**Kick-off: swivel flange for the 32 mm cylinder**

Machine builders who use our 32 mm bore ISO 15552 cylinders want to swing the cylinder while its rod moves a flap or lever. They need a rear swivel flange with a male eye (type MP4), packed with everything needed to fix it to the cylinder. The clevis and pin are the customer's. Plan on 50,000 kits a year for five years.

**It must fit**
- Cylinder cap: four M6 threads, 16 mm deep, on a 32.5 mm square; a spigot 30 mm in diameter and 4 mm high. Stay within the cap's 50 mm square.
- Pin: 10 mm e8, steel, with its axis 22 ±0.2 mm from the cap face.
- Clevis: 26 mm gap. The standard asks for an eye 25.4 to 25.8 mm wide, from its crown to 12 mm below the pin axis. The cheeks are 22 mm wide with ends rounded about the pin. The clevis floor is 12 mm from the pin axis.

**It must do**
- Hold the full force of the cylinder at 10 bar, push and pull.
- Swing 45° each way at up to 30° a second.
- Have no more than 0.15 mm of play on the pin when new.
- Run without greasing, in factory air that is sometimes damp, from -40 to 90 °C.
- Weigh no more than 80 g as packed, since many of these cylinders ride on moving arms.

**Cost**
Aim for a works cost of €2.50 a packed kit, with tooling written off over the five years.

**Means**
We have saws, lathes, machining centres, presses, a finishing room and an assembly shop. Our regular suppliers cover extrusion, forging, sand, investment and die casting, moulding, sheet work, heat treatment and plating, and we buy from the usual fastener, seal and bearing houses.

## Design

## What 10 bar asks of the eye

The piston area is π/4 × 32² = 804 mm², so 10 bar gives 804 N. I design for 900 N, push or pull, on the pin axis. Shared over four screws, that is 225 N each.

Push runs from the cap up through the base into the lower half of the eye. Pull is harder: the pin lifts the crown, and the load returns through the lug, the base and the four corners to the screws. The swing is slow. At 30° a second the surface of a 10 mm pin slides at 0.52 rad/s × 5 mm = 2.6 mm/s.

## A body that leaves room for the screws in 80 g

Four M6 socket screws weigh about 28 g, so roughly 50 g remains for the body and its bearing. The shape needs about 15 cm³ of metal.

| Choice | Option | Verdict |
|---|---|---|
| Body | Milled from aluminium bar | A 45 × 45 × 32 mm block weighs 175 g, to leave about 41 g. Too much cutting for €2.50 |
| | Cast iron | The same shape weighs about 15 × 7.2 = 108 g. Over the limit before the screws go in |
| | **Pressure die-cast aluminium** | About 41 g, with most faces finished in the die. The die is spread over 250,000 kits |
| Bearing | Pin straight in the aluminium | Dry steel on soft aluminium will gall |
| | Oil-filled sintered bronze | 2.6 mm/s is too slow to build an oil film |
| | **Dry polymer sleeves** | No grease, and a stock part |
| Eye sides | Both drafted 0.7° | Width changes by 2 × 21.8 × tan 0.7° = 0.53 mm; the standard allows 0.4 |
| | Both milled | Holds the width, but adds cutting to every piece |
| | **One side drafted, one formed by a slide** | Width changes by 0.27 mm, with no cutting |

## One slide does two jobs

The die opens along the cylinder axis, so the pin bore needs a slide anyway if it is to be cored. I let that slide also form the right side of the eye, square to the pin. The left side draws with the die at 0.7°. The eye is then 25.48 mm wide at the crown, 25.6 at the pin and 25.75 at 12 mm below it. The right shoulder falls outward by 2° so that the slide can draw off it; the left one matches.

The crown radius is 9.8 mm, which clears the clevis floor by 2.2 mm. The deck is 13 mm below the pin at the eye. A 1 mm blend at the foot of each side ends 12 mm below the pin, so it stays 1 mm clear of the 11 mm cheek radius.

## Carrying the pull over the crown

With a 12 mm seat for the sleeves, the crown is 3.8 mm thick. A channel 9.2 mm wide at the top and 1.8 mm deep runs over its middle, leaving two bands with 16.3 mm of width between them at the top. Treated as a flat beam with free ends, and ignoring the thin middle, the bands see 900 × 15.8 / 8 = 1,780 N mm. With a section modulus of 16.3 × 3.8² / 6 = 39 mm³, that is about 45 MPa, against a yield near 160 MPa for A380.

The flanks spread at 13° down to the deck and meet it in 2 mm fillets. Below the bore the lug would be a solid lump that casts with pores. Two pockets from below, each 18 × 7 mm at the mouth, core it out. They leave about 3 mm of metal under the bore and a rib, 3 mm thick at its foot, under the pin.

## Fitting screw heads beside the spigot

The cap fixes both the holes and the spigot. From a hole centre to the edge of the 30 mm recess is 23.0 - 15 = 8.0 mm. A 10 mm socket head takes 5 of that and is turned from straight above with a 5 mm key. A hexagon head would need space round it for a spanner.

Each screw stands in a scallop of 8 mm radius, open upward so that it draws with the die. Its floor fillet is 2.5 mm, which leaves a flat of 5.6 mm radius for the head. A bigger fillet would soon lift the head. The price is a neck of about 1.9 mm between this fillet and the corner of the recess. This is the part of the load path I trust least.

The ears are 5.5 mm thick, so M6 × 18 screws reach 12.5 mm into the 16 mm threads. At 6 N m each screw pulls about 6 / (0.18 × 0.006) = 5.6 kN, far above its 225 N share. The head bears on about 32 mm², which gives 175 MPa; A380 should take about 290.

The holes are cored 6.6 mm under the head and widen by 3° a side towards the cap. They need no drilling.

## Dry sleeves that cannot walk out

Two stock sleeves, 10 × 12 × 12 mm, go in from opposite ends. Pressure is 900 / (2 × 12 × 10) = 3.75 MPa. At a friction coefficient of 0.15 the drag is 0.15 × 900 × 5 mm = 0.68 N m.

Each sleeve measures 12.1 mm outside and is pressed into a 12 H7 seat, which closes its bore from 10.13 to about 10.03 mm. Cold loosens it: with about 57 × 10⁻⁶ per K between polymer and aluminium, 60 K takes 0.041 mm off the 0.1 mm interference. I keep the bore loose on purpose, because heat and damp swell the polymer towards the pin.

Each sleeve sits 0.5 mm below the side of the eye. The cheeks stop it going outward, and the other sleeve stops it going inward after 0.6 mm.

## Materials, processes and what they ask

| Piece | Count | Material | Process | What it asks of the shape |
|---|---|---|---|---|
| Body | 1 | Aluminium A380 | Pressure die cast with one slide, trimmed, tumbled, milled in two set-ups | 2° draft on the base and scallops, 3° on the lower cores, 0.5 mm edge radii |
| Bush | 2 | Filled PA6 with solid lubricant | Bought | Stock size, lead-in at the seat |
| Screw M6 × 18, ISO 4762 | 4 | Zinc-plated steel, 8.8 | Bought | Flat seat, open above |

Cutting is kept to the faces that need it. The first set-up mills 0.5 mm off the seating face and finishes the recess to 30 H11 × 4.6 mm, which leaves 0.6 mm over the spigot. The second locates on those faces and bores and reams one straight seat through the eye, so the sleeves line up and the pin height comes from the finished face. The right lead-in is cast and the left one is cut.

## From press to cylinder

1. Wash the body; gauge the seat and recess.
2. Press in the first bush, chamfer first, with a stepped punch that sets its depth.
3. Turn the body over and press in the second.
4. Gauge the bore, then bag the flange with its screws.
5. The fitter seats the flange on the spigot and tightens the screws crosswise.

## Check against the brief

| Target | Verdict |
|---|---|
| Cap fit, within 50 mm square | Met: 44.6 mm square over the ears |
| Pin axis 22 ±0.2 mm | Met as drawn; the bore's position tolerance of 0.2 mm allows ±0.1 |
| Eye 25.4 to 25.8 mm | To be tested: 25.48 to 25.75 as drawn, with only 0.05 mm spare at the foot for casting scatter |
| 804 N, push and pull | Crown and screws pass by the sums above. The 1.9 mm neck at each ear has no sum yet, and is to be tested at 900 N both ways |
| Swing 45° each way | Met: at 45° the nearest screw head reaches (21.25 - 10.5) × 0.707 = 7.6 mm towards the clevis floor, which is at 12, and stays (11.25 + 10.5) × 0.707 - 11 = 4.4 mm clear of the cheek's side |
| Play up to 0.15 mm | Met: 0.055 to 0.077 mm on an e8 pin, and 0.13 with the fitted bore at the top of E10 |
| No grease, damp, -40 to 90 °C | No grease: met. Bush grip after long heat, and play when hot and damp: to be tested; sleeves that slacken or bind must change to a steadier polymer |
| 80 g packed | Met: about 70 g, with 41 for the body, 1 for the bushes and 28 for the screws |
| €2.50 | Not costed: prices for the die, casting, bushes and screws, and times for machining, pressing and packing, must be added up before release. The single slide, cored screw holes, as-cast eye sides and stock bushes serve it |

Two trade-offs remain. The as-cast eye saves a cut but leaves little room for die wear: if trial castings stray outside 25.4 to 25.8 mm, one side must be milled. The recess and the screw heads squeeze the ears thin at their feet: I must still work out the bending stress in the neck, with the load reversing at each stroke, and thicken the ears if it is too high.

design.py (build123d, millimetres) builds the pieces and their assembly, and ends with product, the parts list, where each made piece names the folder of its shop programs. Its other words: bodies: what moves as one, the first standing still; joins: how the copies of a body hold; order: each copy with the way it comes from, and how far; stands: false if it is held, hung or bolted down; mounted: what a wall, door or bench holds; hosted: borne by the machine named in part_of; part_of: the larger machine; carries: the load of its use; yearly: how many are made in a year; spec: the ratings, loads, sizes and flows of such a product; tolerances: datums, sizes and fits that matter, by piece.

FILE: design.py
"""Swivel flange with male eye (ISO 15552 MP4) for a 32 mm pneumatic cylinder."""

import math

from build123d import *
from build123d.topology import topo_explore_connected_faces


# Base: ISO 15552 mounting face, size 32
PITCH = 32.5
HOLE_D = 6.6  # cored to size, narrowest under the screw head
HOLE_CHAMFER = 0.15
EAR_R = 6.1  # at the parting line
EAR_H = 5.5
DECK_H = 9
WAIST = 34  # front to back, between the ears
WAIST_R = 2
SCALLOP_R = 8  # room for a screw head
SCALLOP_FLOOR_R = 2.5
RECESS_D = 30  # H11, takes the spigot of the cylinder cap
RECESS_H = 4.6
RECESS_R = 0.5
EDGE_BREAK = 0.3  # on all edges of the seating face

# Eye: ISO 15552 MP4, for a clevis gap of 26 and a pin of 10
AXIS_H = 22
EYE_W = 25.6  # at the pin; 26 -0.2/-0.6 from the crown to 12 under the pin
CROWN_R = 9.8
FLANK_ANGLE = 13
FOOT_R = 2  # flanks into the deck
SIDE_R = 1  # sides into the shoulders, below the room of the clevis
CHANNEL_W = 8.8  # at the pin
CHANNEL_R = 8
CHANNEL_ROOT_R = 1
SEAT_D = 12  # H7, takes the bushes
LEAD_D = 13.2  # mouth of the lead-in for the bushes
LEAD_ANGLE = 30

# Die casting: one slide forms the right side of the eye and cores the bore
STOCK = 0.5  # on the seating face and in the recess, and on the diameter of the bore
DRAFT = 2
CHANNEL_DRAFT = 1.2
LEFT_DRAFT = 0.7  # the left side of the eye draws with the die; the right one is square to the pin
SHOULDER_FALL = 2  # lets the slide draw off the right shoulder; the left one matches it
BORE_DRAFT = 2
CORE_PRINT = 2  # the tip of the core pin rests in the die
CORE_DRAFT = 3
CORE_R = 1.5
EDGE_R = 0.5
MARK_D = 4.8  # ejector marks
MARK_H, FAINT_MARK_H = 0.15, 0.05
SHOULDER_MARK_X, BAND_MARK_X = -18, 8.5
POCKET_L, POCKET_W, POCKET_R = 18, 7, 2.5  # two pockets core out the lug
POCKET_TOP = 13.5
RIB_W = 3  # between the pockets, under the pin

# Bushes: dry-running polymer sleeves 10 x 12 x 12 for the clevis pin, drawn as sold; the seat closes the bore by the oversize
FITTED_BORE = 10.03  # E10, not the H9 of a metal eye: heat and damp swell the polymer toward the pin
OVERSIZE = 0.1
BUSH_L = 12  # the two all but meet, so that each stops the other from walking in
BUSH_LEAD = 0.8
BUSH_CHAMFER = 0.2
BUSH_SUNK = 0.5  # under the side of the eye, set by a stepped punch

# Screws: ISO 4762 M6 x 18, zinc plated; class 8.8, tightened to 6 N m in the cylinder cap
SCREW_D, SCREW_L = 6, 18
SCREW_TIP = 0.6
HEAD_D, HEAD_H, HEAD_CHAMFER = 10, 6, 0.5
SOCKET_AF, SOCKET_H = 5, 3.3

RATED_N = 900  # push or pull

BASE_W = PITCH + 2 * EAR_R
HEIGHT = AXIS_H + CROWN_R
BUSH_OD, BUSH_BORE = SEAT_D + OVERSIZE, FITTED_BORE + OVERSIZE
BUSH_X = EYE_W / 2 - BUSH_SUNK
FACE_Z = SCREW_L - EAR_H  # the screws stand out of the seating face by this much
PIN = Axis((0, 0, AXIS_H), (1, 0, 0))
SCREWS = GridLocations(PITCH, PITCH, 2, 2).local_locations
ON_END = (Align.CENTER, Align.CENTER, Align.MIN)


def tan(degrees):
    return math.tan(math.radians(degrees))


def base_outline():
    """The base at the parting line: straight sides, four ears and a waist."""
    with BuildSketch() as outline:
        Rectangle(BASE_W, PITCH)
        Rectangle(PITCH, WAIST)
        with Locations(SCREWS):
            Circle(EAR_R)
        fillet(vertices().filter_by(lambda v: math.isclose(abs(v.Y), WAIST / 2)), WAIST_R)
    return outline.sketch


def lug_profile(radius):
    """The lug seen along the pin: round crown, spreading flanks, and feet that blend into the deck."""
    crown = Vector(radius, 0).rotate(Axis.Z, FLANK_ANGLE) + (0, AXIS_H)
    foot = crown.X + (crown.Y - DECK_H) * tan(FLANK_ANGLE)
    with BuildSketch(Plane.YZ) as profile:
        with BuildLine():
            ThreePointArc(crown, (0, AXIS_H + radius), (-crown.X, crown.Y))
            FilletPolyline(crown, (foot, DECK_H), (foot + FOOT_R, DECK_H), radius=FOOT_R)
            Polyline((foot + FOOT_R, DECK_H), (foot + FOOT_R, EAR_H), (0, EAR_H))
            mirror(edges().filter_by(lambda e: e.center().X > 1), Plane.YZ)
        make_face()
    return profile.sketch


def side_room(draft):
    """The room for one cheek of the clevis: side of the eye, blend, and a shoulder that falls outward."""
    foot = EYE_W / 2 + (AXIS_H - DECK_H) * tan(draft)
    with BuildPart() as room:
        with BuildSketch(Plane.XZ):
            Polygon((foot, DECK_H), (foot + EYE_W, DECK_H - EYE_W * tan(SHOULDER_FALL)), (foot + EYE_W, 2 * AXIS_H),
                    (EYE_W / 2 - AXIS_H * tan(draft), 2 * AXIS_H), align=None)
            fillet(vertices().sort_by_distance((foot, DECK_H))[0], SIDE_R)
        extrude(amount=BASE_W, both=True)
    return room.part


def scallop():
    """The room for one screw head, open to the corner."""
    size = 3 * SCALLOP_R
    with BuildPart() as room:
        with BuildSketch(Plane.XY.offset(EAR_H)):
            with Locations((PITCH / 2 - SCALLOP_R, PITCH / 2 - SCALLOP_R)):
                RectangleRounded(size, size, SCALLOP_R, align=Align.MIN)
        extrude(amount=HEIGHT, taper=-DRAFT)
        fillet(edges().group_by(Axis.Z)[0], SCALLOP_FLOOR_R)
    return room.part


def on_lead(r):
    """The point at radius r on the right lead-in of the bore."""
    return EYE_W / 2 + (r - LEAD_D / 2) / tan(LEAD_ANGLE), r


def bore_core():
    """The slide's core pin: the right lead-in, and a tapered hole through the eye."""
    neck_x, neck_r = on_lead((SEAT_D - STOCK) / 2)
    root, tip = on_lead(LEAD_D / 2 + STOCK), -EYE_W / 2 - CORE_PRINT
    with BuildPart() as core:
        with BuildSketch(Plane.XY.offset(AXIS_H)):
            Polygon((tip, 0), (root[0], 0), root, (neck_x, neck_r), (tip, neck_r - (neck_x - tip) * tan(BORE_DRAFT)), align=None)
        revolve(axis=PIN)
    return core.part


def underside_core():
    """The recess as cast, two pockets that core out the lug, and the pins for the screw holes"""
    floor, pin_l = RECESS_H - STOCK, STOCK + EAR_H - HOLE_CHAMFER
    with BuildPart() as core:
        with BuildSketch(Plane.XY.offset(-STOCK)):
            Circle(RECESS_D / 2 - STOCK)
        extrude(amount=RECESS_H, taper=CORE_DRAFT)
        fillet(edges().sort_by(Axis.Z)[-1], CORE_R)
        with BuildSketch(Plane.XY.offset(floor)):
            with GridLocations(0, POCKET_W + RIB_W, 1, 2):
                RectangleRounded(POCKET_L, POCKET_W, POCKET_R)
        extrude(amount=POCKET_TOP - floor, taper=CORE_DRAFT)
        fillet(edges().group_by(Axis.Z)[-1], CORE_R)
        with BuildSketch(Plane.XY.offset(-STOCK)):
            with Locations(SCREWS):
                Circle(HOLE_D / 2 + pin_l * tan(CORE_DRAFT))
        extrude(amount=pin_l, taper=CORE_DRAFT)
    return core.part


def creases(part):
    """The edges above the parting line where two faces meet at an angle."""
    def angle(edge):
        normals = [Face(face).normal_at(edge @ 0.5) for face in topo_explore_connected_faces(edge, part)]
        return normals[0].get_angle(normals[-1])

    return [edge for edge in part.edges() if edge.center().Z > 0 and angle(edge) > 5]


def casting():
    """The body as it leaves the die."""
    outline, band, web = base_outline(), lug_profile(CROWN_R), lug_profile(CHANNEL_R)
    sides = [side_room(0), side_room(LEFT_DRAFT).rotate(Axis.Z, 180)]
    room, cores = scallop(), [bore_core(), underside_core()]
    with BuildPart() as body:
        # Base with four ears
        with BuildSketch(Plane.XY.offset(-STOCK)):
            add(outline)
        extrude(amount=DECK_H + STOCK, taper=DRAFT)
        # Lug: two bands and the channel between them
        with BuildPart():
            extrude(band, PITCH / 2, both=True)
            with BuildSketch(Plane.XZ):
                with Locations((0, AXIS_H)):
                    Trapezoid(CHANNEL_W + 2 * AXIS_H * tan(CHANNEL_DRAFT), 2 * AXIS_H, 90 - CHANNEL_DRAFT, rotation=180)
            extrude(amount=BASE_W, both=True, mode=Mode.SUBTRACT)
            extrude(web, CHANNEL_W, both=True)
        add(sides, mode=Mode.SUBTRACT)
        for top, radius in ((AXIS_H + CHANNEL_R, CHANNEL_ROOT_R), (HEIGHT, EDGE_R)):
            fillet(edges().filter_by_position(Axis.Z, top - 0.01, top + 0.01).sort_by_distance((0, 0, top))[:2], radius)
        # Scallops, then all edges rounded
        with PolarLocations(0, 4):
            add(room, mode=Mode.SUBTRACT)
        fillet(creases(body.part), EDGE_R)
        # Ejector marks on the left shoulder and on both bands
        with Locations((SHOULDER_MARK_X, 0, DECK_H + (SHOULDER_MARK_X + EYE_W / 2) * tan(SHOULDER_FALL))):
            Cylinder(MARK_D / 2, 2 * MARK_H, mode=Mode.SUBTRACT)
        for x, depth in ((-BAND_MARK_X, MARK_H), (BAND_MARK_X, FAINT_MARK_H)):
            with BuildPart(mode=Mode.SUBTRACT):
                with Locations((x, 0, HEIGHT)):
                    Cylinder(MARK_D / 2, MARK_D)
                with Locations((0, 0, AXIS_H)):
                    Cylinder(CROWN_R - depth, EYE_W, rotation=(0, 90, 0), mode=Mode.SUBTRACT)
        # Cored bore, underside and screw holes
        add(cores, mode=Mode.SUBTRACT)
        with Locations((0, 0, EAR_H - HOLE_CHAMFER)), Locations(SCREWS):
            Cone(HOLE_D / 2, HOLE_D / 2 + HOLE_CHAMFER, HOLE_CHAMFER, align=ON_END, mode=Mode.SUBTRACT)
    return body.part


def make_body():
    blank = casting()
    with BuildPart() as body:
        add(blank)
        # Seating face and centring recess
        split(bisect_by=Plane.XY)
        with BuildPart(mode=Mode.SUBTRACT):
            Cylinder(RECESS_D / 2, 2 * RECESS_H)
            fillet(edges().group_by(Axis.Z)[-1], RECESS_R)
        chamfer(faces().sort_by(Axis.Z)[0].edges(), EDGE_BREAK)
        # Bush seat, and its lead-in on the left
        with Locations(Plane((-EYE_W / 2, 0, AXIS_H), z_dir=(-1, 0, 0))):
            CounterSinkHole(SEAT_D / 2, LEAD_D / 2, counter_sink_angle=2 * LEAD_ANGLE)
    return body.part


def make_bush():
    """Outer end on z = 0, lead-in toward -z."""
    with BuildPart() as bush:
        Cylinder(BUSH_OD / 2, BUSH_L, align=(Align.CENTER, Align.CENTER, Align.MAX))
        chamfer(edges().sort_by(Axis.Z)[0], BUSH_LEAD, BUSH_LEAD * tan(30), reference=faces().filter_by(GeomType.CYLINDER)[0])
        Hole(BUSH_BORE / 2)
        chamfer(edges().filter_by(GeomType.CIRCLE).group_by(SortBy.RADIUS)[0], BUSH_CHAMFER)
    return bush.part


def make_screw():
    """Underside of the head on z = 0, shank toward -z."""
    with BuildPart() as screw:
        Cylinder(HEAD_D / 2, HEAD_H, align=ON_END)
        chamfer(edges().sort_by(Axis.Z)[-1], HEAD_CHAMFER)
        with Locations((0, 0, -SCREW_L)):
            Cylinder(SCREW_D / 2, SCREW_L, align=ON_END)
        chamfer(edges().sort_by(Axis.Z)[0], SCREW_TIP)
        with BuildSketch(Plane.XY.offset(HEAD_H)):
            RegularPolygon(SOCKET_AF / 2, 6, major_radius=False)
        extrude(amount=-SOCKET_H, mode=Mode.SUBTRACT)
    return screw.part


if __name__ == "__main__":
    body, bush, screw = make_body(), make_bush(), make_screw()
    assembly = Compound(children=[
        Location((0, 0, FACE_Z)) * body,  # Body-1
        Location((BUSH_X, 0, FACE_Z + AXIS_H), (0, 90, 0)) * bush,  # Bush-1
        Location((-BUSH_X, 0, FACE_Z + AXIS_H), (0, -90, 0)) * bush,  # Bush-2
        *[Location((0, 0, FACE_Z + EAR_H)) * place * screw for place in SCREWS],  # Screw
    ])

SCREW_COPIES = [f"Screw-{n + 1}" for n in range(len(SCREWS))]

product = {
    "name": "Swivel flange with male eye for a 32 mm pneumatic cylinder",
    "yearly": 50000,
    "part_of": "pneumatic cylinder",
    "pieces": {
        "Body": {"folder": "body", "material": "aluminium A380", "finish": "aluminium"},
        "Bush": {"bought": "plain sleeve bush 10 x 12 x 12, plastic", "material": "filled pa6 with solid lubricant",
                 "finish": "black plastic", "grams": 0.6},
        # Packed with the flange; their thread is in the cylinder cap
        "Screw": {"bought": f"ISO4762 M{SCREW_D}x{SCREW_L}", "finish": "zinc steel", "hosted": True},
    },
    "bodies": {"flange": ["Body-1", "Bush-1", "Bush-2", *SCREW_COPIES]},
    # Plain press fits: the seat bears the pin's load all round, and the cheeks of the clevis keep the bushes in
    "joins": [["Bush-1", "Body-1", "press"], ["Bush-2", "Body-1", "press"]],
    "order": [
        {"put": ["Body-1"]},
        {"put": ["Bush-1"], "from": [1, 0, 0], "travel": 2 * BUSH_L},
        {"put": ["Bush-2"], "from": [-1, 0, 0], "travel": 2 * BUSH_L},
        {"put": SCREW_COPIES, "from": [0, 0, 1], "travel": HEIGHT + SCREW_L},
    ],
    "stands": False,
    "mounted": SCREW_COPIES,  # in the rear cap of the cylinder
    "carries": [{"on": ["Bush-1", "Bush-2"], "newtons": RATED_N, "way": [0, 0, way]} for way in (1, -1)],
    "tolerances": {"Body": {
        "general": "ISO 2768-mK",
        "datums": [[0, (RECESS_D + WAIST) / 4, 0], [RECESS_D / 2, 0, RECESS_H / 2], [PITCH / 2, PITCH / 2, EAR_H / 2]],
        "features": [{"at": [RECESS_D / 2, 0, RECESS_H / 2], "size": "H11"},
                     {"at": [0, 0, AXIS_H], "d": SEAT_D, "size": "H7", "position": 0.2, "ra": 1.6},
                     {"at": [EYE_W / 2, 0, AXIS_H - CHANNEL_R], "place": 0.05},
                     {"at": [-EYE_W / 2 - CHANNEL_R * tan(LEFT_DRAFT), 0, AXIS_H - CHANNEL_R], "place": 0.05},
                     *({"at": [p.position.X, p.position.Y, EAR_H / 2], "position": 0.3} for p in SCREWS)],
    }},
    "spec": {
        "size": [BASE_W, BASE_W, FACE_Z + HEIGHT],
        "grams": 71,
        "celsius": [-40, 90],
        "mates": [["Body-1", "ISO mounting 32"], ["Body-1", "ISO eye 32"]],
        "loads": [{"on": "Body-1", "newtons": RATED_N, "way": [0, 0, way], "at": [0, 0, FACE_Z + AXIS_H + way * SEAT_D / 2]}
                  for way in (1, -1)],
    },
}
